Subject: powered walking aid for our rental fleet

Hello,

We rent mobility aids to care homes and to people living alone, and repair them in our own workshops. Many clients no longer manage hilly streets with an ordinary rollator. Please design a four-wheeled rollator with electric assistance, a seat and a shopping bag. It should help uphill, hold back downhill and stop when the user lets go. We and our partner firms will take 3,000 a year.

Users weigh up to 100 kg, may sit down on level ground, and carry 5 kg of shopping. Each grip must bear 500 N. Paths climb up to 7 degrees and lean up to 3 degrees sideways. With 20 kg of the user's weight resting on it, the walker should still climb at 3 km/h. It meets door sills 20 mm high. One charge must last four hours of ordinary walking, in rain to IPX3.

It must pass a 620 mm opening and fold to 300 mm or less for a car boot. A sideways push of 200 N must not fold it. We want 9 kg, because carers lift it. Grip height should cover at least 750 to 850 mm, in steps of 30 mm or less.

With a flat battery it must still push easily and brake by hand. Its parking brake must hold the laden, empty-seated walker on the 7 degree slope, and take no more than 70 N to set.

Wheels, motors, brakes and leads must each be replaceable with hand tools. Our price limit is 800 euros ex works.

We understand that you have laser cutting, machining, tube work, welding, printing and painting in house, and buy from forges, foundries, press shops, plastics and rubber moulders, sewing shops and electronics firms.

Regards,
Fleet manager

# The design

## What the slopes and the user ask

I allow 10 kg for the walker, 5 kg for shopping and 20 kg of leaning user. On 7 degrees that is 35 x 9.81 x sin 7° = 42 N, plus about 5 N of rolling drag.

Other load cases:

- **Rear wheel:** 500 N on a grip at its highest setting acts 321 mm behind the front axle, on a 507 mm wheelbase. That is 317 N, or about 340 N with the walker's weight.
- **Front wheel:** a sitter puts 80% of 1,000 N on the front pair. With bag and frame, each carries about 450 N.
- **Seat support:** 700 N, if the user sits to one side.

## Layout

| Question | Chosen | Rejected, and why |
|---|---|---|
| Folding | Sideways, on a cross brace | Fore and aft: stays 551 mm wide, against 300 |
| Drive | A direct-drive motor in each rear wheel | Geared motors: drag with a flat battery, and gears to repair. One shared motor: cannot steer against a side slope |
| Front wheels | 194 mm | 150 mm: a 20 mm sill needs a push of 0.93 of the wheel load, against 0.77 |
| Rear wheels | 150 mm | 194 mm: the ramp would ask 2.4 N m of motors rated at 2 |
| Hand brake | Cable and shoe on the tyre | Electric brake: costs more and needs power |

The side frames stand 420 mm apart, with the rear tyres outside them, which leaves the middle free for walking and folding.

## Motors without gears

Each wheel needs 47 N x 0.075 m / 2 = 1.8 N m, plus 0.1 for the seal. The motor gives 0.95 N m/A, so its rated 2 N m takes 2.1 A. Speed is then (21.6 V - 2.1 A x 4 ohm) / 0.95 = 13.9 rad/s, or 3.7 km/h.

Steering against the 3 degree side slope adds about 0.7 N m to one wheel. Where both slopes meet, that motor gives 2.6 N m: above its rating, below its 3.6 peak, and good for about 3.0 km/h over short stretches.

The stator sits on a fixed housing and the magnets in the wheel, with a 0.5 mm air gap. The tyre's centre plane lies between the two 6001 bearings. The housing's tongue enters the leg and is held by two M5 bolts.

Downhill at 6 km/h, two motors braking with 2 N m take in 89 W. Their windings burn 35 W and 53 W return. A full battery cannot take that, so a 10 ohm resistor burns up to 25.5² / 10 = 65 W, and its bracket leads the heat into the frame.

## Frame and handles

The rear leg and nose are one 52 x 24 x 1.6 flat oval. At the upright it sees 340 N x 435 mm = 148 N m, or 67 N/mm². A round 25 x 1.5 tube would reach 240, the alloy's yield.

The handle tube is 22 x 3.5. Just above the collar, 500 N x 207 mm acts on a section weakened by a height hole: about 170 N/mm². A 2 mm wall would reach about 240. Seven holes give grips from 725 to 875 mm in 25 mm steps.

## Folding, and staying open

Two 20 mm square bars cross under the seat. Their seat rails rest on rubber pads on the uprights. Two 93 mm links form a toggle, which stops 4 degrees past centre. A 200 N side push puts about 390 N into it and presses it further shut. A strap through the seat lifts it, and a clip holds the folded frame.

## Braking by hand

Lifting the lever brakes; pushing it down parks. One cam and rocker draw the wire both ways. I estimate 65 N on the tyre from a 40 N pull. The ramp asks 21 N of drag a wheel, so a friction coefficient of 0.32 is enough straight down. With the side slope one wheel asks 21 + 0.7 / 0.075 = 30 N, or 0.47; whether a wet tyre gives that is to be tested. Parking presses each shoe on with about 260 N, for 58 N at the lever's tip.

## Materials and processes at 3,000 a year

| Pieces | Material | Process, and what it asks |
|---|---|---|
| Side frames, brace | 6061-T6 | Tube bent or sawn, notched, welded; caster bores reamed afterwards |
| Brackets, lugs | 5052-H32 | Laser cut, folded where needed |
| Links, battens | S355 | Laser cut, zinc plated |
| Drive housings, wheel hubs | A380 | Die cast with draft; bearing, stator and magnet seats machined |
| Forks, front wheels, shoes, levers and their housings | PA6-GF30 | Moulded with even walls |
| Cam, rocker, roller | Sintered steel | Pressed; cam and roller hardened |
| Caster stem; drive axle | 42CrMo4; 23MnB4 | Turned; cold headed and ground |
| Tyres | EPDM | Moulded, bonded on |
| Control box | ASA | Moulded in two halves and a door |
| Seat, bag, straps | Fabric | Die cut, sewn |

The price limit decides three things. One housing casting serves both sides and is handed by drilling. The lever housings, levers and grips are the same left and right. There are no gearboxes. Motors, bearings, battery pack, resistor, sockets and screws are bought.

## Power, sensing and leads

The pack holds 21.6 x 2.5 = 54 Wh. I take ordinary walking to average 12 W, so it lasts 4.5 hours; continuous climbing at rated torque takes about 91 W and empties it in 35 minutes.

A foil in each grip feels the hand, and a motion sensor feels the slope. The control box sits on the right leg, with its motor and grip sockets facing down. Motor cables run under the legs, and the left one crosses along the brace. Brake cables hang in a forward loop that takes up the handle's travel, and are tied at the brace's feet to stay off the casters.

## Assembly and repair

1. Weld and coat the frames and brace halves; join the brace, with its seat, to the frames.
2. Slide on the shoes, then bolt in the drives.
3. Fit the casters. Put the back strap's loops on the handle tubes before their collars, then fit the handles; set the brake wires.
4. Bolt on the box, plug in the leads, then fit the bag.

A rear wheel comes off after its cap and one nut. A whole drive needs the brake wire freed, two bolts taken out, and its cable unplugged and freed from its clip and ties. A front wheel has one bolt.

## Check against the brief

- **Mass, 9 kg:** missed. The estimate is 10.1 kg; the drives with their wheels are the largest share. The castings must be thinned as far as their loads allow; the beam keeps its wall, as its 67 N/mm² lies at the upright's weld, where the alloy loses about half its yield.
- **Opening, 620 mm:** met with the casters trailing, 551 over the hub caps.
- **Folded, 300 mm:** met with the casters trailing, 261 over the hub caps.
- **Grip range and steps:** met, 725 to 875 by 25.
- **Climb at 3 km/h:** met by calculation straight up the slope at the pack's nominal voltage, 3.7 km/h. With the side slope, 3 km/h takes 11.1 rad/s x 0.95 + 2.6 / 0.95 x 4 ohm = 21.5 V, so that case is missed as the pack runs down, and its 2.6 N m exceeds the rated 2. It needs stronger motors, with a higher rating and less winding resistance, and motor bridges rated for 2.6 / 0.95 = 2.7 A instead of 2.1. Straight up with a low battery is to be tested.
- **Holding back downhill, stopping on release:** to be tested; straight down, the slope's 42 N asks at most 1.6 N m of each motor, rated at 2; the side slope takes one of them to about 2.3, which the stronger motors must bear continuously.
- **Four hours:** to be tested; 4.5 hours if walking averages 12 W, less what the holding brakes draw.
- **500 N a grip:** handle tube and beam hold by calculation; the rest of the load's path, such as collar, knob, guide plug and welds, is to be tested.
- **Seat load, 20 mm sills, 200 N side push:** to be tested.
- **Shopping, 5 kg:** included in the loads; bag seams to be tested.
- **Hand braking, parking on 7 degrees, 70 N effort:** to be tested; the effort is estimated at 58 N.
- **Easy pushing with a flat battery:** to be tested with the holding brakes released by hand; there is no gear drag.
- **IPX3:** to be tested.
- **Hand-tool repair:** met for wheels, brakes and motors, the motors as whole drives. Missed for the motor and grip leads, which are soldered or bonded in and change with the drive or the handle. Each lead must get a sealed plug at that end too; a place for it has still to be worked out, clear of the fold, the casters and the handle's travel.
- **800 euros:** not costed. The shared casting, common handle parts and gearless drive serve it.

Trade-offs:

- Letting go stops the walker only while it has power, as the motors have no holding brake. Each rear wheel must get a spring-applied brake that the supply holds open, with a hand release for a flat battery. It adds weight and cost, beyond (54 - 0.5) / 4 - 12 = 1.4 W for the pair it needs a larger pack, and its room in the drive is still to be shown.
- A sitter leaves only 20% of his weight on the braked wheels, so the seat is for level ground.
- On long descents a hot resistor slows the walker at 60 °C. A supply cut on the move would leave only the hand brake. So at 80 °C, or with a low battery, the controller must first bring the walker to a standstill and hold it there for a minute, while the speaker calls for the parking brake. That minute takes about 0.5 Wh, which the controller must keep back. After the cut only the hand brake holds the walker on a slope, as long as it has no holding brakes.

The model that follows has no thinned castings, no stronger motors and bridges, no plugs at the far ends of the leads, no holding brakes and no stop before a cut yet: at 80 °C it cuts the supply at once. Release waits for them, for tests of the holding brakes and of the stop before a cut on the 7 degree slope, and for the fleet manager's answer once the changed walker is weighed and costed: can carers lift what remains above 9 kg?

design.py (build123d, millimetres) builds the pieces and their assembly, and ends with product, the parts list, where each made piece names the folder of its shop programs. Its other words: bodies: what moves as one, the first standing still; joins: how the copies of a body hold; joints: a tree, each at 0 in the pose drawn; stops: copies that meet at the end of a range; loops: pins that close a linkage; couples: gears, screws, belts and cables; followers: pushed along until they touch; rolls: how it runs on the floor; springs: their two ends; cables: drawn only; order: each copy with the way it comes from, and how far; show: about six seconds of the product at work; along: threaded on before the wire is fixed; slings: cloth or cord fast to two bodies; bends: pressed aside as the other moves; limbs: a latch, tab or flap that bends as part of its piece; carries: the load of its use; yearly: how many are made in a year; spec: the ratings, loads, sizes and flows of such a product; drives: what moves each axis; tools: tool points with their payload. Part 1 of 4:

FILE: design.py
"""Robot assist walker: a side-folding rollator with a direct-drive motor in each rear wheel.

x points to the rear, y to the user's right, z up; x = 0 is the casters' swivel axis.
Copies numbered 1 are on the left (side = -1), those numbered 2 on the right (side = 1).
"""

import functools
import math

from build123d import *


sides = (-1, 1)
draft = 1

# Side frames
frame_y, folded_frame_y = 210, 65
rear_x, rear_wheel_d = 552, 150
leg_slope, nose_slope, nose_z = 32, 5, 339
beam_deep, beam_wide, beam_bend_r = 52, 24, 350
beam_wall = 1.6
beam_start, beam_short = 68, 6
leg_bolts_at = (78, 153)
front_leg_d, front_leg_z, front_leg_rise, front_leg_r, front_leg_turn, front_leg_top = 25, 262, 67, 190, 52, 84
front_leg_wall = 1.5
leg_ream_d, leg_ream_deep, spigot_d = 22.225, 69, 22.1  # reamed 7/8 inch after welding
drain_d, drain_angle = 5, 55
lean, collar_x, collar_z = 13.5, 149, 560
upright_deep, upright_wide, upright_top = 34, 26, 37
upright_wall, upright_end_wall = 1.6, 3.5  # thin at the sides, thick fore and aft
keyway_wide, keyway_rib = 5, 1.5  # extruded in the upright

# Seat and bag
seat_x, seat_z, seat_slope, splay = 42, 521.5, 5, 12
seat_front, seat_deep, seat_t = 325, 210, 1.5
rail_d, rail_wall, rail_front, rail_rear = 22, 3, -122, 218
battens_at, batten_size, batten_pitch, batten_wrap = (31, 180), (52, 10, 3), 36, 255
seat_screws_at = [x + end * batten_pitch / 2 for x in battens_at for end in (-1, 1)]
sleeve_notch, notch_wrap = (60, 130), 100  # room for the brace and the rail pad
seam_wrap, edge_hem, hem_turn = 35, 14, 194
cloth_t = 1
stitch_wide, stitch_deep, stitch_in, binding_wide, binding_t = 1, 0.15, 12, 8, 0.5
bag_rim, bag_seam = [(-146.5, -16), (-142.5, -140, 200), (-106.5, -251.5, 45), (25, -247.5, 45), (25, -16)], 10
mesh_window, mesh_drop, mesh_t = (165, 60), 50, 0.5
bag_scallop = [(-24, -16, 3), (-27, -34, 10), (-78, -36, 14), (-90, -16, 3)]
tabs_at, tab_wide, tab_long, tab_play, snap_z = (-112, -14), 18, 42, 0.5, -32
strap_u, strap_wide, strap_arch_y, strap_arch_r, strap_top = 30, 20, 22, 22, 2
strap_lap, strap_eye, strap_tack, knee_sleeve_d, keeper_d, keeper_t = 30, 45, 10, 10, 20, 1.5
back_t, back_reach, back_side, back_r, back_middle, back_ends = 4, 298, 150, 145, (188, 282), (224, 280)
back_screw, back_tail, back_loop = (-3, 236), 80, 35
quilt_pitch, quilt_count = 56, 5

# Cross brace: u is square to the uprights, w along them, both from the collar's lower edge
pivot_y, pivot_w = 180, -233
bar_size, bar_wall, bar_r, bar_gap, bar_short = 20, 3, 3.5, 2, 5
pivot_tube_long, pivot_flange = 77, 2
pivot_tie_u, pivot_tie_lean, pivot_tie_flank = 26, 12, 55
bracket_t, bracket_long, bracket_r = 4, 90, 13
link_t, link_wide, washer_t, lug_t = 3, 14, 1.6, 5
link_pin_at, lug_pin_y, lug_pin_rise, link_sleeve_d = 65, 186, 139, 14
latch_pin_at, latch_t, latch_wide = 105, 4, 18
clip_wall, clip_mouth, clip_wide, clip_foot, clip_screws_apart = 5, 10, 16, 4, 34
latch_tail, latch_tail_angle, spring_post_at, latch_spring_u = 16, 104, 166, -26
latch_spring_d, latch_spring_wire, latch_spring_free = 12, 1.8, 55  # about 10 N lift the knee through centre
pad_v, pad_top = 35, 3

# Handles
handle_d, handle_wall, handle_corner, handle_bend_r, grip_slope = 22, 3.5, 331, 45, 3
handle_foot, plug_t, plug_pin_z, overtravel, height_hole_d = -44.2, 10, 6, 1.5, 5.3
height_step, height_holes = 25, 7  # grips from 725 to 875 above the floor
head_at, grip_long, grip_d, grip_rim, grip_panel, foil_t = 83, 114, 30, 3.5, 0.5, 0.4
grip_bore = 22.9  # bonded to the sensor foil
knob_w, collar_high, collar_wall, collar_boss, collar_screw_w = 19, 41.5, 2.4, 35, 28
knob_turns, knob_turns_off = 4, 20

# Brake lever, in the plane of the grip, from the grip's front end
case_line = [(-31, 0), (-31, -19, 20), (-50, -56, 26), (-39, -90, 22), (2, -91, 22), (13, -42, 24), (0, -24, 8), (0, 0)]
case_room = [(-28.5, -2, 1), (-28.5, -19.6, 22), (-47.3, -56.2, 23.5), (-37.2, -87.5, 19.5), (0, -88.4, 19.5), (10.3, -42.5, 21.5), (-2.5, -24.8, 10), (-2.5, -2, 1)]
case_half, case_wall, case_boss_d, case_seam, case_boss_high = 13, 2.5, 8, 0.25, 2
case_screws = [(-6, -34), (-5, -55), (-16, -71)]
clamp_x, clamp_top, clamp_wide = -17, 16, 11
clamp_lap, clamp_split, clamp_hole, clamp_pilot = 4.5, 13.5, 4.3, 3.7
lever_half, thumb_half, lever_pull, lever_park = 7.5, 11, 16.4, -27
rocker_pivot, rocker_eye, rocker_t, rocker_head, rocker_pin = (-33, -49), (-34, -61), 6, 11, 22
roller_at, roller_d, roller_pin_d, roller_pin_hole, roller_play = (-27.5, -41), 8, 3, 2.98, 0.2
pull_flank, park_flank = [(5.5, 123, 30), (8.5, 113, 1.2)], [(6.2, 238, 2), (4.5, 314, 1.5)]  # runs from the valley as (length, heading, radius at the end)
cam_cheek, cam_locks = 1.5, [(-16.8, -29.6), (-17, -39)]
rocker_turn, boss_gap = 33, 0.3
lead_exit_y = -15.5
sheath_boss_end = [(-50, 0), (-49.5, 7), (-52, 7), (-52, -7), (-49.5, -7)]  # leans from the seam
rocker_spring_y, rocker_spring_d, rocker_spring_wire, rocker_spring_fitted, rocker_spring_free = -62.5, 7.8, 0.7, 18, 24

# Brake shoe, along the leg from the rear axle
shoe_span, shoe_wall, shoe_gap, shoe_travel, wire_z = (93, 136), 3, 1, 2.2, 19
spring_d, spring_wire, spring_fitted, spring_free = 9, 1, 22, 32
shoe_grooves = (-4, 0, 4)
anchor_x, wire_bend_r, wire_guide_d, wire_guide_head, wire_tail = 60.9, 6, 7.5, 3, 20

# Casters
front_wheel_d, front_tyre_wide, front_rim_d, trail = 194, 32, 168, 45
spoke_wide, window_r, spoke_turn = 40, 73, 55
rim_flange, sipe_count, sipe_slant, sipe_deep = 2.5, 20, 40, 0.6
spacer_long, fork_top, fork_t, crown_t = 9, 137, 4, 4.4
swivel_seats, wheel_seat_r, hub_seat_r = ((11.994, 6), (9.494, 5)), 10.92, 13.99  # press fits
seat_relief = 0.5  # one seat of each wheel is deeper, so that the spacer alone sets its bearings apart
socket_d, socket_flange, socket_bore, socket_screw_z, stem_hex, stem_hex_high = 28, 16, 15, 10, 16, 11.6
shank_d, shank_long, shank_grooves, shank_boss_d = 14, 22, (-9, -16), 22

# Rear drives: Z is outward from the middle of the leg
housing_d, housing_inner, housing_outer, housing_lip, housing_floor = 114, -12, 27, 30, 2.5
rib_r, rib_step, rib_from, rib_count, neck_half = 60, 7.5, 52.5, 35, 28
tongue_end, tongue_bay, floor_at_boss = 168, 38, 6
root_rib_t, root_ribs_apart = 3, 26
rear_tyre_z, rear_tyre_wide, rear_rim_d, cap_d = 46, 34, 126, 118
stator_d, stator_bore, stator_flat, stator_z, stator_long, stator_slots = 89, 22, 10, 6, 16, 18
rotor_d, rotor_long, rotor_poles, air_gap = 98, 22, 20, 0.5
magnet_t, magnet_gap = 1.5, 4
axle_d, axle_lead_in, hub_bearings_z = 12, 1.7, (27, 47)
tyre_bead, tyre_bead_deep = (42, 50), 1
hall_z, hall_r, hall_screws = -5, 46, [(29, -17), (29, 17)]
motor_cable, gland_x, sheath_end, clip_x, clip_drop = (-37, -5.5), 55, 30, 190, 5.5

# Control box, from the middle of its seam
box_at, box_long, box_wide, box_r, box_wall, box_draft = (271, 169, 365), 134, 78, 9, 2.2, 1.5
box_bottom, box_top, vent_x, vents_z = -65, 67, 18, (-6, -13)
box_side, box_rim, seal_d, seal_squeezed, seal_groove, screw_seal = 2.5, 3.6, 1.5, 1, (1.6, 2.4), 0.8
door_long, door_foot, door_t, knuckles_x, knuckle_long, knuckle_d, knuckle_out = 80, 11, 2, (-32, 12), 18, 7, 3.8
lug_long, door_play, door_seal_t, door_seal_squeezed, door_open = 4.4, 0.3, 2, 1.3, 189.7
catch_long, catch_wide, catch_t, catch_lift, tooth_y = 20, 20, 1.5, 7, -19.5
box_chamfer = [(-67, -38), (-24, -65)]
box_screws = [(x, y) for x in (-57.5, 57.5) for y in (-29.5, 29.5)]
board_t, main_board_size, main_board_z, board_notch = 1.6, (104, 64), -31, (-16, 24, -20)
board_screws = [(x, y) for x in (-47, 47) for y in (-27, 27)]
battery_size, battery_x, battery_z, battery_tab = (72, 41, 62), -13.5, 42, 0.8
pull_loop, pull_loop_room = (50, 15), 2
bay_wall, bay_play, bay_draft, contacts_x = 2, 0.3, 0.6, 27
key_x, key_board_size, key_board_z, key_screws = 42, (30, 48), 59, [(42, -19.5), (42, 19.5)]
keypad_rim = 3.8  # free
power_key, mode_key, step_keys = (48, 10), (50, -10), [(39, -12), (39, -3)]
lamps = [(31, y) for y in (-12, -4, 4, 12)]
motor_sockets, grip_sockets, grommet_at, speaker_at = [(-8, -22), (16, -22)], [(-15, -4), (4, -4)], (22, -3), (45, -8)
motor_plugs, grip_plugs, battery_plug, resistor_plug = [(-18, -9), (20, -9)], [(-5, -15.5), (7, -15.5)], (11, 6), (41.5, 4)
speaker_plug, key_plug, key_socket, hall_pads = (36, 15), (24, 26), (43.5, 0), (25, 0)
motor_socket_d, grip_socket_d, socket_flat, socket_nut = 12, 8, 0.7, 3
resistor_at, resistor_pitch, resistor_foot, resistor_high = (25, 35.5), 30.2, 2.5, 12  # the holes of an SOT-227 case
mount_t, rivet_d, rivet_head_d, mount_screws, mount_bolts_at = 4, 7, 8, [(-6, 20), (24, 12), (54, 16)], (272, 322)


def sin(angle):
    return math.sin(math.radians(angle))


def cos(angle):
    return math.cos(math.radians(angle))


def tan(angle):
    return math.tan(math.radians(angle))


def sign(value):
    return (value > 0) - (value < 0)


def polar(r, angle, about=(0, 0)):
    return about[0] + r * cos(angle), about[1] + r * sin(angle)


def turn(point, angle, about=(0, 0)):
    x, y = point[0] - about[0], point[1] - about[1]
    return about[0] + x * cos(angle) - y * sin(angle), about[1] + x * sin(angle) + y * cos(angle)


def heading(a, b):
    return math.degrees(math.atan2(b[1] - a[1], b[0] - a[0]))


def frame(origin, x, z):
    return Location(Plane(origin, x_dir=x, z_dir=z))


def at(place, x=0, y=0, z=0):
    return [round(v, 4) for v in (place * Pos(x, y, z)).position]


def way(place, x=0, y=0, z=0):
    return [round(v, 6) for v in ((place * Pos(x, y, z)).position - place.position).normalized()]


# Frames of reference
def leg(side):
    """At the rear axle: X up the leg, Z outward."""
    return frame((rear_x, side * frame_y, rear_wheel_d / 2), (-cos(leg_slope), 0, sin(leg_slope)), (0, side, 0))


def beam(side):
    """At the rear axle: X up the leg, Y to the top of the beam."""
    return Pos(0, (side - 1) * frame_y) * leg(1)


def post(side):
    """At the collar's lower edge: Z up the upright."""
    return Pos(collar_x, side * frame_y, collar_z) * Rot(0, lean, 0)


def head(side):
    """At the grip's front end: X along the grip, Y up."""
    return post(side) * Pos(0, 0, handle_corner) * Rot(0, grip_slope - lean, 0) * Pos(head_at, 0) * Rot(90, 0, 0)


def rail(side):
    """At the seat's front corner: X along the rail."""
    return seat * Pos(0, side * rail_y) * Rot(0, 0, side * splay)


def hem(side):
    """As the rail, but turned about it until -Z points at the seat's hem."""
    return rail(side) * Rot(side * (180 - batten_wrap), 0, 0)


def swivel(side):
    return Pos(0, side * frame_y, front_leg_z)


def front_axle(side):
    return frame((trail, side * frame_y, front_wheel_d / 2), (1, 0, 0), (0, side, 0))


def across(u, point=(0, 0), angle=0):
    """In the plane of the cross brace, at (y, w): Z to the rear."""
    return post(0) * frame((u, *point), (0, cos(angle), sin(angle)), (1, 0, 0))


def rail_crossing(u):
    """Where the right rail passes u, as (y, w)."""
    a, b = (at(post(0).inverse() * rail(1), x) for x in (0, seat_deep))
    share = (u - a[0]) / (b[0] - a[0])
    return a[1] + share * (b[1] - a[1]), a[2] + share * (b[2] - a[2])


seat = Pos(seat_x, 0, seat_z) * Rot(0, seat_slope, 0)
box = Pos(*box_at)
rail_y = (seat_front - rail_d) / 2 - seat_t

# Sizes that follow
beam_turn = leg_slope - nose_slope
corner_x = (rear_wheel_d / 2 + rear_x * tan(leg_slope) - nose_z) / (tan(leg_slope) - tan(nose_slope))
beam_corner, beam_nose = (rear_x - corner_x) / cos(leg_slope), corner_x / cos(nose_slope) - beam_short
beam_tangent = beam_bend_r * tan(beam_turn / 2)
bend_u, _, bend_w = at(post(1).inverse() * beam(1), beam_corner - beam_tangent, -beam_bend_r)
foot_w = bend_w + math.sqrt(beam_bend_r**2 - bend_u**2)
foot_tilt = math.degrees(math.asin(-bend_u / beam_bend_r))
upright_foot = foot_w + beam_deep / 2 - 9
hole_pitch = height_step / cos(lean)
handle_travel = (height_holes - 1) * hole_pitch
handle_turn, handle_arm = 90 - lean + grip_slope, head_at + grip_long - 4
stop_screw_w = handle_foot + overtravel + 1.5
lug_u = upright_deep / 2
guide_u = lug_u - washer_t - link_t
bar_u = {1: guide_u - washer_t - bar_size / 2}
bar_u[-1] = bar_u[1] - bar_size - bar_gap
latch_u = {-1: bar_u[-1] + bar_size / 2 + washer_t, 1: bar_u[1] - bar_size / 2 - washer_t - latch_t}
brace_u = (bar_u[1] + bar_u[-1]) / 2
brace_angle = heading((-pivot_y, pivot_w), rail_crossing(brace_u))
bar_lower = pivot_y / cos(brace_angle)
centre = (0, pivot_w + pivot_y * tan(brace_angle))
folded_angle = math.degrees(math.acos((pivot_y - frame_y + folded_frame_y) / bar_lower))
link_pin = {s: (s * link_pin_at * cos(brace_angle), centre[1] + link_pin_at * sin(brace_angle)) for s in sides}
lug_pin = {s: (s * lug_pin_y, pivot_w + lug_pin_rise) for s in sides}
guide_long = math.dist(link_pin[1], lug_pin[1])
latch_pin = {s: polar(latch_pin_at, 90 - s * (90 - brace_angle), centre) for s in sides}
latch_past_centre = brace_angle - math.degrees(math.asin((latch_wide + link_sleeve_d) / 2 / (latch_pin_at - link_pin_at)))
latch_long = latch_pin[1][0] / cos(latch_past_centre)
knee = (0, latch_pin[1][1] - latch_long * sin(latch_past_centre))
latch_rise = math.degrees(math.acos(latch_pin_at * cos(folded_angle) / latch_long)) + latch_past_centre
clip_lean, clip_z = 180 - 2 * folded_angle, (bar_size - clip_wide) / 2
catch = polar(link_pin_at, clip_lean, (bar_lower, 0))
clip_screws_at = [catch[0] + end * clip_screws_apart / 2 for end in sides]
spring_posts = [polar(latch_tail, 180 + latch_past_centre + latch_tail_angle, latch_pin[1]), polar(spring_post_at, brace_angle, centre)]
fold_range = latch_rise + folded_angle - brace_angle
pad_slope = lean - seat_slope
pad_w = rail_crossing(lug_u + lug_t / 2)[1] - rail_d / 2 / cos(pad_slope) - pad_top
wheel_hub_wide = 14 + spacer_long
socket_r = spigot_d / 2
socket_long = socket_flange + front_leg_rise
fork_gap = wheel_hub_wide + 2 * spacer_long
stem_shoulder = front_leg_z - socket_flange - front_wheel_d / 2 - fork_top


def brace(side):
    """At the foot of the bar that carries this side's rail: X along the bar, Z to the rear."""
    return across(bar_u[side], (-side * pivot_y, pivot_w), 90 - side * (90 - brace_angle))


def bar_long(side):
    return math.dist((-pivot_y, pivot_w), rail_crossing(bar_u[side])) - bar_short


# Sketching helpers
def corner(before, point, after):
    """Start, middle and end of a corner (x, y, radius) of a polyline."""
    p, r = Vector(*point[:2]), point[2] if len(point) > 2 else 0
    if not r:
        return p, p, p
    a, b = (Vector(*before[:2]) - p).normalized(), (Vector(*after[:2]) - p).normalized()
    half = a.get_angle(b) / 2
    return p + a * (r / tan(half)), p + (a + b).normalized() * (r / sin(half) - r), p + b * (r / tan(half))


def outline(*points):
    """A face through corners (x, y) or (x, y, radius)."""
    if sum(a[0] * b[1] - b[0] * a[1] for a, b in zip(points, points[1:] + points[:1])) < 0:
        points = points[::-1]
    corners = [corner(points[i - 1], p, points[(i + 1) % len(points)]) for i, p in enumerate(points)]
    edges = []
    for (start, middle, end), following in zip(corners, corners[1:] + corners[:1]):
        if (end - start).length > 1e-6:
            edges.append(Edge.make_three_point_arc(start, middle, end))
        if (following[0] - end).length > 1e-6:
            edges.append(Edge.make_line(end, following[0]))
    return Face(Wire(edges))


def oblong(long, wide, r=0, x=0, y=0):
    return outline(*[(x + i * long / 2, y + j * wide / 2, r) for i, j in ((-1, -1), (1, -1), (1, 1), (-1, 1))])


def oval(long, wide):
    with BuildSketch() as sketch:
        SlotOverall(long, wide)
    return sketch.face()


def disc(d, x=0, y=0):
    return Pos(x, y) * Face(Wire.make_circle(d / 2))


def hexagon(flats):
    return outline(*[polar(flats / 2 / cos(30), 60 * k) for k in range(6)])


def band_runs(points):
    """The middle line of a bent strip as runs (start, end, turn, radius); a straight has no turn."""
    runs, last = [], Vector(*points[0][:2])
    for before, point, after in zip(points, points[1:], points[2:]):
        start, _, end = corner(before, point, after)
        if (start - last).length > 1e-6:
            runs.append((last, start, 0, 0))
        runs.append((start, end, (heading(point, after) - heading(before, point) + 180) % 360 - 180, point[2]))
        last = end
    if (Vector(*points[-1][:2]) - last).length > 1e-6:
        runs.append((last, Vector(*points[-1][:2]), 0, 0))
    return runs


def band(points, t):
    """The section of a strip t thick whose middle line runs through corners (x, y, radius)."""
    edges, ends = [], []
    for shift in (t / 2, -t / 2):
        for start, end, angle, r in band_runs(points):
            middle = heading(tuple(start), tuple(end))
            a, b = (p + Vector(*polar(shift, middle + 90 + k * angle / 2)) for p, k in ((start, -1), (end, 1)))
            crown = (start + end) / 2 + Vector(*polar(shift - math.copysign(r, angle) * (1 - cos(angle / 2)), middle + 90))
            edges.append(Edge.make_three_point_arc(a, crown, b) if angle else Edge.make_line(a, b))
            ends.append((a, b))
    half = len(ends) // 2
    edges += [Edge.make_line(ends[0][0], ends[half][0]), Edge.make_line(ends[half - 1][1], ends[-1][1])]
    return Face(Wire.combine(edges)[0])


def inset(points, gap):
    """An open run of corners that turn to the left, moved inward by a gap."""
    ways = [heading(a, b) for a, b in zip(points, points[1:])]
    return [(*polar(gap / cos(half), before + half + 90, point), *[r - gap for r in point[2:]])
            for point, before, after in zip(points, [ways[0], *ways], [*ways, ways[-1]]) for half in [(after - before) % 360 / 2]]


def pad(face, z0, z1, taper=0, mode=Mode.ADD, on=Plane.XY):
    """Extrudes a face from z0 to z1, narrowing on the way by the taper."""
    face = face if face.normal_at().Z * (z1 - z0) > 0 else -face
    return extrude(on.offset(z0) * face, amount=abs(z1 - z0), taper=taper, mode=mode)


def pocket(face, z0, z1, taper=0, on=Plane.XY):
    return pad(face, z0, z1, taper, Mode.SUBTRACT, on)


def spin(*profile, mode=Mode.ADD, on=Plane.XY):
    """Revolves corners (r, z) or (r, z, radius) about Z."""
    return revolve(on * (Plane.XZ * outline(*profile)), Axis(on.origin, on.z_dir), mode=mode)


def peg(point, d0, d1, z0, z1, mode=Mode.ADD, on=Plane.XY):
    """A round boss or hole, d0 across at z0 and d1 at z1."""
    return spin((0, z0), (d0 / 2, z0), (d1 / 2, z1), (0, z1), mode=mode, on=Plane(on.location * Pos(*point)))


def hole(point, d, z0, z1, on=Plane.XY):
    return peg(point, d, d, z0, z1, Mode.SUBTRACT, on)


along_y = Plane((0, 0, 0), x_dir=(1, 0, 0), z_dir=(0, 1, 0))
on_x = Plane.YZ.location


# Side frames
def front_leg_notches():
    """Where the front leg crosses the beam's nose: straight below, and along its bend above."""
    start = beam(1).inverse() * Pos(0, frame_y, front_leg_z + front_leg_rise)
    return [start, start * Pos(0.1, 0, 6) * Rot(0, 6.6, 0)]


def upright_notch():
    """Where the upright's round front crosses the front leg's top."""
    return swivel(0).inverse() * post(0) * Pos((upright_wide - upright_deep) / 2, 0, -40)


def beam_notch():
    """Where the beam's round top crosses the upright's foot."""
    return Pos(0, 0, foot_w) * Rot(0, foot_tilt, 0) * frame((0, 0, (beam_deep - beam_wide) / 2), (0, 0, 1), (1, 0, 0))


def upright_drains():
    """Inside the upright's foot, on each flank of the beam's crown: Z points out of the beam."""
    crown = beam(1).inverse() * post(1) * beam_notch()
    return [crown * Rot(0, 0, hand * drain_angle) * Pos(beam_wide / 2, 0) * on_x for hand in sides]


beam_drain_x = tongue_end + drain_d / 2


def make_beam(side):
    with BuildPart() as part:
        with BuildLine():
            FilletPolyline((beam_start, 0), (beam_corner, 0), polar(beam_nose, -beam_turn, (beam_corner, 0)), radius=beam_bend_r)
        with BuildSketch(Plane.YZ.offset(beam_start)):
            SlotOverall(beam_deep, beam_wide)
            SlotOverall(beam_deep - 2 * beam_wall, beam_wide - 2 * beam_wall, mode=Mode.SUBTRACT)
        sweep()
        for place in front_leg_notches():
            hole((0, 0), front_leg_d, -40, 45, Plane(place))
        for x in leg_bolts_at:
            hole((x, 0), 5.5, -30, 30, along_y)
        hole((clip_x, 0), 5, -30, -20, along_y)
        # Rain runs from the upright into the beam, and leaves under it just above the drive's tongue
        for place in upright_drains():
            hole((0, 0), drain_d, -5, 1, Plane(place))
        hole((beam_drain_x, 0), drain_d, -30, -20, along_y)
        for x in mount_bolts_at if side > 0 else ():
            hole((x, 0), rivet_d, 0, 15)
            peg((x, 0), rivet_head_d, rivet_d, beam_wide / 2, (beam_wide - rivet_head_d + rivet_d) / 2, Mode.SUBTRACT)
    return part.part


def make_left_beam():
    return make_beam(-1)


def make_right_beam():
    return make_beam(1)


def make_front_leg():
    tangent = front_leg_r * tan(front_leg_turn / 2)
    bend = (0, front_leg_rise + tangent)
    with BuildPart() as part:
        with BuildLine(Plane.XZ):
            FilletPolyline((0, 0), bend, polar(tangent + front_leg_top, 90 - front_leg_turn, bend), radius=front_leg_r)
        with BuildSketch():
            Circle(front_leg_d / 2)
            Circle(front_leg_d / 2 - front_leg_wall, mode=Mode.SUBTRACT)
        sweep()
        hole((0, 0), upright_wide, -50, 50, Plane(upright_notch()))
        hole((0, -socket_screw_z), 4.5, -15, 15, along_y)
        hole((0, 0), leg_ream_d, 0, leg_ream_deep)
    return part.part


def upright_bore():
    """Two ribs at each end form a keyway for the guide plug."""
    with BuildSketch() as sketch:
        SlotOverall(upright_deep - 2 * upright_end_wall, upright_wide - 2 * upright_wall)
        with GridLocations(handle_d + 4, keyway_wide + keyway_rib, 2, 2):
            RectangleRounded(4, keyway_rib, 0.5, mode=Mode.SUBTRACT)
    return sketch.face()


def make_upright():
    with BuildPart() as part:
        pad(oval(upright_deep, upright_wide), upright_foot, upright_top)
        pocket(upright_bore(), upright_foot, upright_top)
        hole((0, 0), beam_wide, -30, 30, Plane(beam_notch()))
        hole((0, knob_w), 8.5, 0, 20, Plane.YZ)
        hole((0, stop_screw_w), 3, 0, 20, Plane.YZ)
        hole((0, collar_screw_w), 2.4, -20, 0, Plane.YZ)
    return part.part


bracket_back = frame_y - beam_wide / 2 - pivot_y
bracket_line = [(-(bracket_long - bracket_t) / 2, bracket_r), (-(bracket_long - bracket_t) / 2, bracket_t / 2 - bracket_back, 1.5 * bracket_t),
                ((bracket_long - bracket_t) / 2, bracket_t / 2 - bracket_back, 1.5 * bracket_t), ((bracket_long - bracket_t) / 2, bracket_r)]


def make_pivot_bracket():
    with BuildPart() as part:
        pad(band(bracket_line, bracket_t), -bracket_r, bracket_r)
        ear = outline((-bracket_back, -bracket_r), (bracket_r, -bracket_r, 10), (bracket_r, bracket_r, 10), (-bracket_back, bracket_r))
        pad(ear, -bracket_long, bracket_long, mode=Mode.INTERSECT, on=Plane.YZ)
        hole((0, 0), 8.2, -bracket_long, bracket_long, Plane.YZ)
    return part.part


def make_link_lug():
    """X points inward from the upright, Y is w."""
    pin = (frame_y - lug_pin_y, lug_pin[1][1])
    with BuildPart() as part:
        pad(outline((-7, pin[1] - 12, 4), (pin[0] + 9, pin[1] - 12, 8), (pad_v + 9, pin[1] + 14, 8), (pad_v + 9, pad_w, 2.5), (pad_v - 9, pad_w, 2.5),
                    (pad_v - 9, pad_w - 17, 6), (-7, pin[1] + 14, 4)), 0, lug_t)
        hole(pin, 6.2, 0, lug_t)
    return part.part


def make_rail_pad():
    with BuildPart() as part:
        pad(oblong(lug_t + 3, 22, 1.5), -8, 6, 0.5)
        pocket(oblong(40, 40), 0, 10, on=Plane(Pos(0, 0, pad_top) * Rot(0, -pad_slope, 0)))
        pocket(oblong(lug_t - 0.4, 17.6), -8, 0)
    return part.part


# Cross brace
def rail_notch(side):
    return brace(side).inverse() * rail(side) * Pos(80, 0) * Rot(0, 90, 0)


bar_holes = [(bar_lower, 10), (bar_lower + link_pin_at, 8.1), (bar_lower + latch_pin_at, 6.1)]


def make_brace_bar(side):
    with BuildPart() as part:
        with BuildSketch(Plane.YZ.offset(bar_short)):
            RectangleRounded(bar_size, bar_size, bar_r)
            RectangleRounded(bar_size - 2 * bar_wall, bar_size - 2 * bar_wall, bar_r - bar_wall, mode=Mode.SUBTRACT)
        extrude(amount=bar_long(side) - bar_short)
        hole((0, 0), rail_d, -bar_size, bar_size)
        hole((0, 0), rail_d, -50, 50, Plane(rail_notch(side)))
        for x, d in bar_holes:
            hole((x, 0), d, -bar_size, bar_size)
        if side > 0:  # for the latch's spring and the fold clip
            hole((bar_lower + spring_post_at, 0), 4, -bar_size, 0)
            for x in clip_screws_at:
                hole((x, -clip_z), 3, 0, bar_size, along_y)
    return part.part


def make_front_bar():
    return make_brace_bar(-1)


def make_rear_bar():
    return make_brace_bar(1)


def tube(d, wall, long):
    with BuildPart() as part:
        with BuildSketch():
            Circle(d / 2)
            Circle(d / 2 - wall, mode=Mode.SUBTRACT)
        extrude(amount=long)
    return part.part


def make_pivot_tube():
    return tube(rail_d, rail_wall, pivot_tube_long)


def make_seat_rail():
    with BuildPart() as part:
        add(tube(rail_d, rail_wall, rail_rear - rail_front))
        for x in seat_screws_at:
            hole((0, x - rail_front), 3, 0, rail_d, Plane.XZ)
    return part.part


def make_pivot_bush():
    r = rail_d / 2 - rail_wall + 0.04
    with BuildPart() as part:
        spin((4.5, -pivot_flange), (10.5, -pivot_flange), (10.5, 0), (r, 0), (r, 7), (r - 0.6, 8), (4.19, 8), (4.1, 0.4 - pivot_flange))
    return part.part


def make_seat_batten():
    """Lies in the seat's sewn hem, and is screwed to the inner side of a rail."""
    with BuildPart() as part:
        pad(oblong(*batten_size[:2], 3), 0, batten_size[2])
        for end in (-1, 1):
            hole((end * batten_pitch / 2, 0), 3.8, 0, batten_size[2])
    return part.part


def make_guide_link():
    with BuildPart() as part:
        with BuildSketch():
            with Locations((guide_long / 2, 0)):
                SlotCenterToCenter(guide_long, link_wide)
        extrude(amount=link_t)
        hole((0, 0), 6.2, 0, link_t)
        hole((guide_long, 0), 8.2, 0, link_t)
    return part.part


def make_latch_link():
    """The left half of the toggle, from its pin to the knee. Locked, it rests on the link sleeve, just past centre."""
    with BuildPart() as part:
        with BuildSketch():
            with Locations((latch_long / 2, 0)):
                SlotCenterToCenter(latch_long, latch_wide)
            with Locations((0, 0), (latch_long, 0)):
                Circle(3.1, mode=Mode.SUBTRACT)
        extrude(amount=latch_t)
    return part.part


latch_tail_end = polar(latch_tail, latch_tail_angle)


def latch_spring_blank():
    with BuildPart() as part:
        with BuildSketch():
            with Locations(polar(latch_tail / 2, latch_tail_angle)):
                SlotCenterToCenter(latch_tail, 12, latch_tail_angle)
        extrude(amount=latch_t)
        add(make_latch_link())
        hole((0, 0), 6.2, 0, latch_t)
    return part.part


def make_latch_spring_link():
    """The right half. The spring on its tail passes dead centre half-way, so it both locks the toggle and helps to keep the frame folded."""
    with BuildPart() as part:
        add(latch_spring_blank())
        hole(latch_tail_end, 4, 0, latch_t)
    return part.part


def make_latch_spring():
    return tube(latch_spring_d, latch_spring_wire, math.dist(*spring_posts))


def fold_clip_moulding():
    """Y = 0 lies on the rear bar. The mouth faces the way that the link sleeve comes."""
    eye, half = (0, catch[1] - bar_size / 2), clip_mouth / 2
    with BuildPart() as part:
        for hand in sides:
            peg(eye, link_sleeve_d + 2 * clip_wall, link_sleeve_d + 2 * clip_wall - 0.3, 0, hand * clip_wide / 2)
            pad(oblong(clip_screws_apart + 10, clip_foot, 0.5, y=clip_foot / 2), 0, hand * clip_wide / 2, draft / 2)
        for hand in sides:
            peg(eye, link_sleeve_d, link_sleeve_d + 0.2, 0, hand * clip_wide / 2, Mode.SUBTRACT)
            mouth = outline((-half, 0), (half, 0), (half, 6, 2), (half + 5, 14), (-half - 5, 14), (-half, 6, 2))
            pocket(mouth, 0, hand * clip_wide / 2, -draft, Plane(Pos(*eye) * Rot(0, 0, clip_lean)))
    return part.part


def make_fold_clip():
    """Snaps over the link sleeve as the frames close, and holds them together with about 40 N."""
    with BuildPart() as part:
        add(fold_clip_moulding())
        for end in sides:
            hole((end * clip_screws_apart / 2, 0), 3.8, -1, clip_foot + 1, along_y)
    return part.part


# Seat, straps and bag
def strap_half(side, top):
    """From the crown down through the seat to the bar tack, and on to the bottom of the eye round the knee's sleeve."""
    r, neck = (knee_sleeve_d + cloth_t) / 2, cloth_t / 2 + 0.01
    eye = knee[1] + r * tan(strap_eye / 2)
    throat = eye + (r - neck) / tan(strap_eye)
    fork, arch = (neck, throat + strap_tack + 2), (strap_arch_y, top - strap_arch_r)
    slope = heading(fork, arch) - math.degrees(math.asin(strap_arch_r / math.dist(fork, arch)))
    corners = [(-strap_lap / 2, top), (neck + (top - fork[1]) / tan(slope), top, strap_arch_r), (*fork, 3), (neck, throat, 2), (r, eye, r), (r, knee[1] - r, r)]
    return [(side * y, *rest) for y, *rest in corners]


def strap_slot(side):
    """Where the pull strap passes the seat, in the seat's own plane."""
    inside = seat.inverse() * post(0)
    top, foot = (Vector(at(inside, strap_u + strap_wide / 2, 0, w)) for w in (0, -50))
    return (top + (foot - top) * ((top.Z - rail_d / 2) / (top.Z - foot.Z))).X, side * (strap_arch_y + strap_arch_r - 2.5)


def pocket_line():
    """The sleeve's end, as (along the wrap, out from the rail): round the batten and back on to itself, where it is sewn."""
    r, half, bend = (rail_d + seat_t) / 2, batten_size[1] / 2, (batten_size[2] + seat_t) / 2
    seam, top, edge = r + seat_t + 0.02, r + 2 * bend, (-half, r + bend)
    lands = heading((0, 0), edge) + math.degrees(math.acos((seam - bend) / math.hypot(*edge)))
    return [(-0.1, r), (half + bend, r, bend), (half + bend, top, bend), (-half - bend * tan(lands / 2 - 45), top, bend),
            (*polar(seam / cos(seam_wrap / 2), lands + seam_wrap / 2), seam), polar(seam, lands + seam_wrap)]


def edge_hem_line():
    """Front and rear edge, as (outward, up): turned under and sewn."""
    z, bend = (rail_d + seat_t) / 2, 1.5 * seat_t
    reach = bend * tan(hem_turn / 4)
    low = polar(2 * reach, -hem_turn / 2, (reach, z))
    return [(-0.1, z), (reach, z, bend), (*low, bend), polar(edge_hem, -hem_turn, low)]


seat_ends = (2 * seat_t, seat_deep - 2 * seat_t)
sleeves = [(seat_ends[0] / cos(splay), sleeve_notch[0]), (sleeve_notch[1], seat_ends[1] / cos(splay))]


def seat_half_wide(x):
    return rail_y + x * tan(splay)


def make_seat():
    r = rail_d / 2
    with BuildPart() as part:
        pad(outline(*[(x, s * seat_half_wide(x)) for s in sides for x in seat_ends[::s]]), r, r + seat_t)
        for x, out in zip(seat_ends, sides):
            y = seat_half_wide(x) - rail_d
            pad(band(edge_hem_line(), seat_t), -y, y, on=Plane((x, 0, 0), x_dir=(out, 0, 0), z_dir=(0, -out, 0)))
        for side in sides:
            place, under = seat.inverse() * rail(side), seat.inverse() * hem(side)
            for x0, x1, wrap in ((*sleeves[0], batten_wrap), (*sleeve_notch, notch_wrap), (*sleeves[1], batten_wrap)):
                section = place * (Plane.XZ * oblong(x1 - x0, seat_t, x=(x0 + x1) / 2, y=r + seat_t / 2))
                revolve(section, Axis(place.position, way(place, -side)), wrap)
            for x0, x1 in sleeves:
                pad(band(pocket_line(), seat_t), side * x0, side * x1, on=Plane(under * frame((0, 0, 0), (0, -side, 0), (side, 0, 0))))
            for x in seat_screws_at:
                hole((x, 0), 4, -rail_d, 0, Plane(under))
            pocket(oblong(strap_wide + 4, 6, 2, *strap_slot(side)), 0, 2 * r)
        panel = outline(*[(x, s * seat_half_wide(x)) for s in sides for x in seat_ends[::s]])
        pocket((offset(panel, -stitch_in, mode=Mode.PRIVATE) - offset(panel, -stitch_in - stitch_wide, mode=Mode.PRIVATE)).face(), r + seat_t - stitch_deep, r + seat_t)  # the hems' stitching
    return part.part


def strap_line():
    """One length of webbing: its ends are lapped and box-stitched at the crown, and its legs are bar-tacked together over the sleeve, to form an eye."""
    return strap_half(-1, strap_top - cloth_t - 0.02) + strap_half(1, strap_top)[::-1]


def make_pull_strap():
    with BuildPart() as part:
        pad(band(strap_line(), cloth_t), 0, strap_wide)
    return part.part


def back_line():
    """In plan, square to the handle tubes: a sewn loop round the right tube, forward, across, and a loop round the left one."""
    r, y = handle_d / 2 + back_t / 2, frame_y
    sewn, turn_in = y + r - back_t - 0.02, -r * tan(back_loop / 2)
    right = [(-back_tail, sewn), (turn_in - (sewn - y + r) / tan(back_loop), sewn, 10), (turn_in, y - r, r), (r, y - r, r), (r, y + r, r), (back_t / 2 - back_reach, y + r, back_r)]
    return right + [(p[0], -p[1], *p[2:]) for p in right[::-1]]


def back_taper():
    """Along each straight side the padded middle narrows to the ends."""
    return [(-back_side, back_middle[0]), (-20, back_ends[0]), (30, back_ends[0]), (30, back_ends[1]), (-20, back_ends[1]),
            (-90, back_middle[1]), (-back_reach - 10, back_middle[1]), (-back_reach - 10, back_middle[0])]


def back_pad(t, inward=0):
    """The strap's bow, from one handle tube to the other."""
    line = back_line()
    return band(inset([(0, line[5][1]), *line[5:7], (0, line[6][1])], inward), t)


def make_back_strap():
    with BuildPart() as part:
        pad(back_pad(back_t), *back_middle)
        pad(outline(*back_taper()), -2 * frame_y, 2 * frame_y, mode=Mode.INTERSECT, on=Plane.XZ)
        pad(band(back_line(), back_t), *back_ends)
        for side in sides:
            hole(back_screw, 5, -side * frame_y, -side * (frame_y + handle_d), Plane.XZ)
        with BuildPart(mode=Mode.PRIVATE) as quilting:  # a zigzag seam on the inner face
            low, high = back_middle[0] + binding_wide, back_middle[1] - binding_wide
            zigzag = [((k - quilt_count) * quilt_pitch / 2, (low, high)[k % 2]) for k in range(2 * quilt_count + 1)]
            pad(outline(*zigzag, *[(y, w + 3 * stitch_wide) for y, w in zigzag[::-1]]), -back_reach, -back_side, on=Plane.YZ)
            pad(back_pad(2 * stitch_deep, back_t / 2), *back_middle, mode=Mode.INTERSECT)
        add(quilting.part, mode=Mode.SUBTRACT)
    return part.part


def strap_binding(edge, up):
    """Tape folded over a long edge of the back strap, which runs through corners (x, w). Its inner half ends at the loops' tails."""
    with BuildPart() as part:
        pad(back_pad(back_t + 2 * binding_t), back_middle[0] - 1, back_middle[1] + 1)
        pad(outline(*[(x, w + up * binding_t) for x, w in edge], *[(x, w + up * (binding_t - binding_wide)) for x, w in edge[::-1]]), -2 * frame_y, 2 * frame_y, mode=Mode.INTERSECT, on=Plane.XZ)
        with BuildPart(mode=Mode.PRIVATE) as cloth:
            pad(back_pad(back_t), *back_middle)
            pad(outline(*back_taper()), -2 * frame_y, 2 * frame_y, mode=Mode.INTERSECT, on=Plane.XZ)
        add(cloth.part, mode=Mode.SUBTRACT)
        pocket(oblong(2 * back_tail + 2, 2 * frame_y + handle_d), back_middle[0] - 1, back_middle[1] + 1)
    return part.part


bag_in = rail_d / 2 + tab_play + 2 * cloth_t
bag_line = [(x * cos(splay) + bag_in * sin(splay), *rest) for x, *rest in inset(bag_rim, bag_seam + cloth_t / 2)]


def bag_half_wide(x):
    return rail_y + x * tan(splay) - bag_in / cos(splay)


def bag_side_place(side):
    """In the middle of a side's cloth: X along the rail, Y up."""
    return rail(side) * Pos(0, side * (cloth_t / 2 - bag_in)) * Plane.XZ.location


def bag_windows():
    """In the front and in the back: X across the bag, Z into it from the middle of the cloth."""
    places = []
    for (top, low), inward in ((bag_line[:2], 90), (bag_line[:-3:-1], -90)):
        (x, z), (u, w) = polar(mesh_drop, heading(top, low), top), polar(1, heading(top, low) + inward)
        places.append(frame((x, 0, z), (0, 1, 0), (u, 0, w)))
    return places


def make_bag_body():
    """Front, bottom and back of the bag in one panel, between sides that follow the rails."""
    with BuildPart() as part:
        pad(band(bag_line, cloth_t), -frame_y, frame_y, on=Plane.XZ)
        pad(outline(*[(x, s * bag_half_wide(x)) for x, s in ((-160, -1), (40, -1), (40, 1), (-160, 1))]), -300, 0, mode=Mode.INTERSECT)
        for place in bag_windows():
            pocket(oblong(*mesh_window, 5), -cloth_t, cloth_t, on=Plane(place))
    return part.part


def bag_mesh(place):
    """Lines a window from one side seam to the other. It is drawn without its openings."""
    high = mesh_window[1] / 2 + bag_seam
    half = {y: min(bag_half_wide(at(place, 0, y, cloth_t / 2 + z)[0]) for z in (0, mesh_t)) for y in (-high, high)}
    with BuildPart() as part:
        pad(outline(*[(s * half[y], y) for s in sides for y in (-s * high, s * high)]), 0, mesh_t)
    return part.part


def make_front_mesh():
    return bag_mesh(bag_windows()[0])


def make_rear_mesh():
    return bag_mesh(bag_windows()[1])


def make_bag_side():
    """Its seam allowance stands out round the body, under the binding."""
    with BuildPart() as part:
        pad(outline(*bag_rim, *bag_scallop), -cloth_t / 2, cloth_t / 2)
        for x in tabs_at:
            hole((x, snap_z), 4.2, -cloth_t, cloth_t)
    return part.part


def bag_binding(side):
    """The seam's tape laps both panels: it is sewn flat along the body's edge."""
    plane, face, wide = Plane(seat.inverse() * bag_side_place(side)), cloth_t / 2, bag_seam + 2 * binding_t
    with BuildPart() as part:
        pad(band(inset(bag_line, -face - binding_t / 2), binding_t), -frame_y, frame_y, on=Plane.XZ)
        pad(oblong(600, 600), side * face, side * (face + binding_t + bag_seam), mode=Mode.INTERSECT, on=plane)
        pad(band(inset(bag_rim, wide / 2 - binding_t), wide), -face - binding_t, face + binding_t, on=plane)
        pocket(band(inset(bag_rim, wide / 2), wide), -face, face, on=plane)
        with BuildPart(mode=Mode.PRIVATE) as body:
            pad(band(inset(bag_line, 1 - face), 2), -frame_y, frame_y, on=Plane.XZ)
            pad(oblong(600, 600), side * face, side * wide, mode=Mode.INTERSECT, on=plane)
        add(body.part, mode=Mode.SUBTRACT)
    return part.part


tab_r = rail_d / 2 + tab_play + cloth_t / 2
tab_line = [(-tab_r, -tab_long), (-tab_r, tab_r, tab_r), (tab_r, tab_r, tab_r), (tab_r, -tab_r, tab_r), (cloth_t - tab_r + 0.02, -tab_r, 2), (cloth_t - tab_r + 0.02, -tab_long)]


def make_bag_tab():
    with BuildPart() as part:
        pad(band(tab_line, cloth_t), -tab_wide / 2, tab_wide / 2, on=Plane.YZ)
        hole((0, snap_z), 4.2, -tab_r - 1, 0, Plane(Rot(-90, 0, 0) * Rot(0, 0, 180)))
    return part.part


# Handles
def handle_holes():
    return [knob_w + k * hole_pitch for k in range(height_holes)]


def clamp_place(side, y):
    """On top of the lever housing: Z up."""
    return head(side) * Pos(clamp_x, y) * Rot(-90, 0, 0)


def make_handle_tube():
    bend = (0, handle_corner)
    with BuildPart() as part:
        with BuildLine(Plane.XZ):
            FilletPolyline((0, handle_foot), bend, polar(handle_arm, 90 - handle_turn, bend), radius=handle_bend_r)
        with BuildSketch(Plane.XY.offset(handle_foot)):
            Circle(handle_d / 2)
            Circle(handle_d / 2 - handle_wall, mode=Mode.SUBTRACT)
        sweep()
        for w in handle_holes():
            hole((0, w), height_hole_d, 0, handle_d, Plane.YZ)
        hole(back_screw, 3, -handle_d, handle_d, Plane.XZ)
        hole((0, handle_foot + plug_pin_z), 4, -handle_d, handle_d, Plane.XZ)
        hole((0, 0), clamp_pilot, -handle_d / 2, 1, Plane(post(0).inverse() * clamp_place(0, handle_d / 2)))
    return part.part


def guide_plug_moulding():
    r = handle_d / 2 - handle_wall - 0.15
    with BuildPart() as part:
        peg((0, 0), handle_d + 0.4, handle_d + 0.2, 0, -plug_t)
        pad(oblong(upright_deep - 2 * upright_end_wall - 1, keyway_wide - 0.2, 0.5), 0, -plug_t, draft / 2)
        spin((0, 0), (r, 0), (r - 0.1, 11), (r - 0.6, 12), (0, 12))
        peg((0, 0), 2 * r - 7, 2 * r - 7.4, 12, -1.5, Mode.SUBTRACT)
        peg((0, 0), handle_d - 6, handle_d - 6.4, -plug_t, -4, Mode.SUBTRACT)
        hole((0, 0), drain_d, -4, -1.5)
    return part.part


def make_guide_plug():
    """Guides the handle's foot in the upright. Its two keys keep it from turning, and the rear one meets the stop screw."""
    with BuildPart() as part:
        add(guide_plug_moulding())
        hole((0, plug_pin_z), 4, -handle_d, handle_d, Plane.XZ)
    return part.part

def make_collar():
    outside = oval(upright_deep + 2 * collar_wall + 1, upright_wide + 2 * collar_wall + 1)
    with BuildPart() as part:
        pad(outside, knob_w, collar_high, draft)
        pad(outside, knob_w, 0, draft)
        fillet(part.edges().group_by(Axis.Z)[-1], 2)
        spin((0, 10), (9.8, 10), (9.4, 25), (8, 27), (7.5, collar_boss), (0, collar_boss), on=Plane(Pos(0, 0, knob_w) * Plane.YZ.location))
        for flare in ([(17, 38), (24, 36.5, 2), (25, 30, 3), (33, 25), (33, knob_w)], [(17, 1), (21, 1, 2), (25, 9, 6), (33, 13), (33, knob_w)]):
            with BuildPart(mode=Mode.PRIVATE) as gusset:
                pad(oblong(40, 3.6, x=20), knob_w, flare[0][1], draft)
                pad(outline((17, knob_w), *flare), -5, 5, mode=Mode.INTERSECT, on=Plane.XZ)
            add(gusset.part)
        pocket(oval(upright_deep + 1.1, upright_wide + 1.1), 0, upright_top, 0.55)
        peg((0, 0), handle_d + 0.6, handle_d + 0.3, upright_top, collar_high, Mode.SUBTRACT)
        peg((0, knob_w), 9, 8.6, collar_boss - 10, 15, Mode.SUBTRACT, Plane.YZ)
        hole((0, knob_w), 9, collar_boss - 10, collar_boss, Plane.YZ)
        hole((0, collar_screw_w), 3.2, -25, -15, Plane.YZ)
        hole((0, collar_screw_w), 6.4, -25, -collar_face, Plane.YZ)
    return part.part


collar_face = upright_deep / 2 + 2.2


def grip_body(sunk=0):
    """Round at both ends, with a wider palm rest between."""
    with BuildPart() as part:
        for z, wide in ((0, 0), (grip_long * 0.2, 3), (grip_long * 0.42, 6), (grip_long * 0.7, 2.5), (grip_long, 0)):
            with BuildSketch(Plane.XY.offset(z)):
                Ellipse((grip_d + wide + 0.2) / 2 - sunk, grip_d / 2 - z / grip_long - sunk)
        loft()
    return part.part


def make_grip():
    """The palm's panel is sunk into its upper half."""
    with BuildPart() as part:
        add(grip_body())
        pocket(oblong(2 * grip_d, grip_d, y=-grip_d / 2), grip_rim, grip_long - grip_rim)
        add(grip_body(grip_panel))
        hole((0, 0), grip_bore, 0, grip_long)
    return part.part


def make_grip_disc():
    r = handle_d / 2 - handle_wall - 0.15
    with BuildPart() as part:
        spin((0, -3.5), (grip_bore / 2 + 0.3, -3, 1), (grip_bore / 2 + 0.35, 0), (r, 0), (r - 0.05, 5), (r - 0.6, 7), (r - 1.6, 7), (r - 1.8, -1), (0, -1))
    return part.part


# Brake levers
lever_pivot = case_screws[0]
rocker_spring_x = rocker_eye[0] + 6


def case_body(cover):
    """The outside of one half of the lever housing, with the middle of its seam at Z = 0."""
    with BuildPart() as part:
        pad(outline(*case_line), 0, case_half, 3)
        fillet([e for e in part.edges().group_by(Axis.Z)[-1] if e.center().Y < -1], 2.5)
        with BuildPart(mode=Mode.PRIVATE) as barrel:
            peg((0, 0), handle_d + 7, handle_d + 7, -32, 1, on=Plane.YZ)
            pad(oblong(31, 60, x=-15.5), 0, 20, 3, Mode.INTERSECT)
        add(barrel.part)
        for point in case_screws:
            peg(point, case_boss_d + 4.4, case_boss_d + 4, case_half - 1, case_half + case_boss_high)
        if cover:
            pad(oblong(clamp_wide, 4, 0.5, clamp_x, clamp_top - 2), 0, 7, draft / 2)
        else:
            pocket(oblong(clamp_wide + 0.6, 4, x=clamp_x, y=clamp_split + 2), 0, 7, -draft / 2)
    return part.part


def lever_moulding(cover):
    with BuildPart() as part:
        add(case_body(cover))
        pocket(outline(*case_room), 0, case_half - case_wall, 3)
        pocket(outline((-14, -20), (20, -14), (20, -95), (-17, -95)), 0, lever_half + 0.6, 2)
        peg(rocker_pivot, 9.4, 9, case_half - 1, rocker_head / 2 + 0.3)
        peg(rocker_pivot, 4.16, 4.04, 0, rocker_pin / 2 + 0.3, Mode.SUBTRACT)
        seat_x = rocker_spring_x + rocker_spring_fitted
        pad(oblong(4.4, 13, 1, seat_x, rocker_spring_y + 1.5), case_half - 1, case_seam, 0.6)
        hole((rocker_spring_y, 0), rocker_spring_d + 0.4, seat_x - 3, seat_x, Plane.YZ)
        hole((0, 0), handle_d, -40, 5, Plane.YZ)
        peg((rocker_eye[1], 0), 11.6, 11.6, -50, -43, on=Plane.YZ)
        pocket(outline(*sheath_boss_end), -rocker_eye[1] - 7, -rocker_eye[1] + 7, on=Plane.XZ)
        with BuildPart(mode=Mode.PRIVATE) as ferrule_wall:
            pad(oblong(8, 12, x=-45.4, y=rocker_eye[1]), case_half - 2, 0, draft)
            add(case_body(cover), mode=Mode.INTERSECT)
        add(ferrule_wall.part)
        hole((rocker_eye[1], 0), 7.1, -51, -43, Plane.YZ)
        hole((rocker_eye[1], 0), 8.6, -44.6, -43, Plane.YZ)
        peg((rocker_eye[1], 0), 2.4, 4, -43, -41, Mode.SUBTRACT, Plane.YZ)
        hole((lead_exit_y, 0), 4.2, -40, -25, Plane.YZ)
        pocket(oblong(20, 6, x=-9, y=-12), 0, 1.8)
        pocket(oblong(200, 200), case_seam, -10)
        # A tongue of each half crosses the seam over the tube, the cover's on the case's
        low, high = (clamp_split, clamp_top) if cover else (handle_d / 2, clamp_split)
        if cover:
            pocket(oblong(clamp_wide + 0.6, 4, x=clamp_x, y=clamp_split - 2), 0, clamp_lap + 0.3, draft / 2)
        pad(oblong(clamp_wide, high - low, 0.5, clamp_x, (low + high) / 2), case_seam, -clamp_lap, draft / 2)
        # The bosses close as their screws are tightened, and the halves with them
        for point in case_screws:
            peg(point, case_boss_d + 4, case_boss_d + 3.8, case_half - 1, lever_half + 0.4)
            peg(point, case_boss_d, case_boss_d - 0.1, lever_half + 0.4, boss_gap / 2)
            peg(point, 4.3, 4.6, 0, case_half, Mode.SUBTRACT)
            pocket(Pos(*point) * (disc(8.6) if cover else hexagon(7.3)), case_half + case_boss_high, case_half, draft)
    return part.part


def lever_case(cover):
    """The clamp screw passes through both tongues into the tube, so that the housing can neither turn nor slide."""
    with BuildPart() as part:
        add(lever_moulding(cover))
        hole((clamp_x, 0), clamp_hole, handle_d / 2 - 1, clamp_top + 1, along_y)
    return part.part


def make_lever_cover():
    return lever_case(True)


def make_lever_case():
    return mirror(lever_case(False), Plane.XY)


def cam_flank(valley, runs):
    corners = [valley]
    for long, angle, r in runs:
        corners.append((*polar(long, angle, corners[-1]), r))
    return corners[1:]


# With a sheath that passes 60% of the pull: 40 N at 100 from the pivot put 65 N on the tyre;
# parking takes 58 N at the lever's tip, and 36 N at 100 release it
def make_brake_cam():
    """The roller rests in the valley. One flank draws 5.2 of wire as the lever is pulled; the lobe draws 6.7, and gives 0.2 back as it is parked."""
    pull, park = pull_flank[0][1], park_flank[0][1]
    valley = polar(roller_d / 2 / sin((park - pull) / 2), (pull + park) / 2 + 180, roller_at)
    with BuildPart() as part:
        with BuildSketch():
            add(outline(*cam_flank(valley, pull_flank)[::-1], (*valley, roller_d / 2 - 0.5), *cam_flank(valley, park_flank),
                        (-16, -45.5, 2), (-12.5, -40, 1), (-15, -34, 8), (-12.5, -28, 1), (-17, -24, 2)))
            with Locations(*cam_locks):
                Circle(1.25, mode=Mode.SUBTRACT)
        extrude(amount=rocker_t / 2, both=True)
    return part.part


def make_brake_lever():
    loop = [(-8, -27, 5), (10, -31, 30), (123, -49.5, 13), (122, -77.5, 13), (95, -73, 25), (60, -88, 90), (10, -84, 6), (8, -42, 2), (-8, -41, 5)]
    fingers = [(32, -46.2, 100), (48, -46.7, 70), (62, -49.5, 70), (77, -49.9, 70), (91, -52.7, 70)]
    window = [(12.2, -42.8, 2), *fingers, (118.5, -54.5, 8), (117.7, -72.2, 8), (94.5, -68.4, 29), (59, -83.5, 85), (14.3, -79.8, 3)]
    groove = [(1, -32, 1), (112, -49.9, 0.8), (112, -51.7, 0.8), (10, -40.6), (-1.5, -39.4, 0.8)]
    with BuildPart() as part:
        for hand in sides:
            pad(outline(*loop), 0, hand * lever_half, draft)
            peg(lever_pivot, 15, 14.7, 0, hand * lever_half)
            with BuildPart(mode=Mode.PRIVATE) as thumb_pad:
                pad(outline(*loop), 0, hand * thumb_half, draft)
                pad(oblong(20, 18, 2, 123, -51), 0, hand * thumb_half, draft, Mode.INTERSECT)
            add(thumb_pad.part)
        for hand in sides:
            pocket(outline(*window), hand * thumb_half, 0, draft)
            pocket(outline(*groove), hand * lever_half, hand * 1.5, draft)
        # Moulded over the back of the cam, and through its two holes
        for hand in sides:
            pad(outline(lever_pivot, (*polar(16.5, 124, lever_pivot), 1), (*polar(15.8, 160, lever_pivot), 12), (*polar(15.8, 200, lever_pivot), 12), (*polar(16.5, 236, lever_pivot), 1)),
                0, hand * (rocker_t / 2 + cam_cheek), draft)
        add(make_brake_cam(), mode=Mode.SUBTRACT)
        for hand in sides:
            peg(lever_pivot, case_boss_d + 0.5, case_boss_d + 0.25, hand * lever_half, 0, Mode.SUBTRACT)
    return part.part


fork_floor = math.dist(rocker_pivot, roller_at) - roller_d / 2 - 0.5
rocker_fork = Pos(*rocker_pivot) * Rot(0, 0, heading(rocker_pivot, roller_at) - 90)
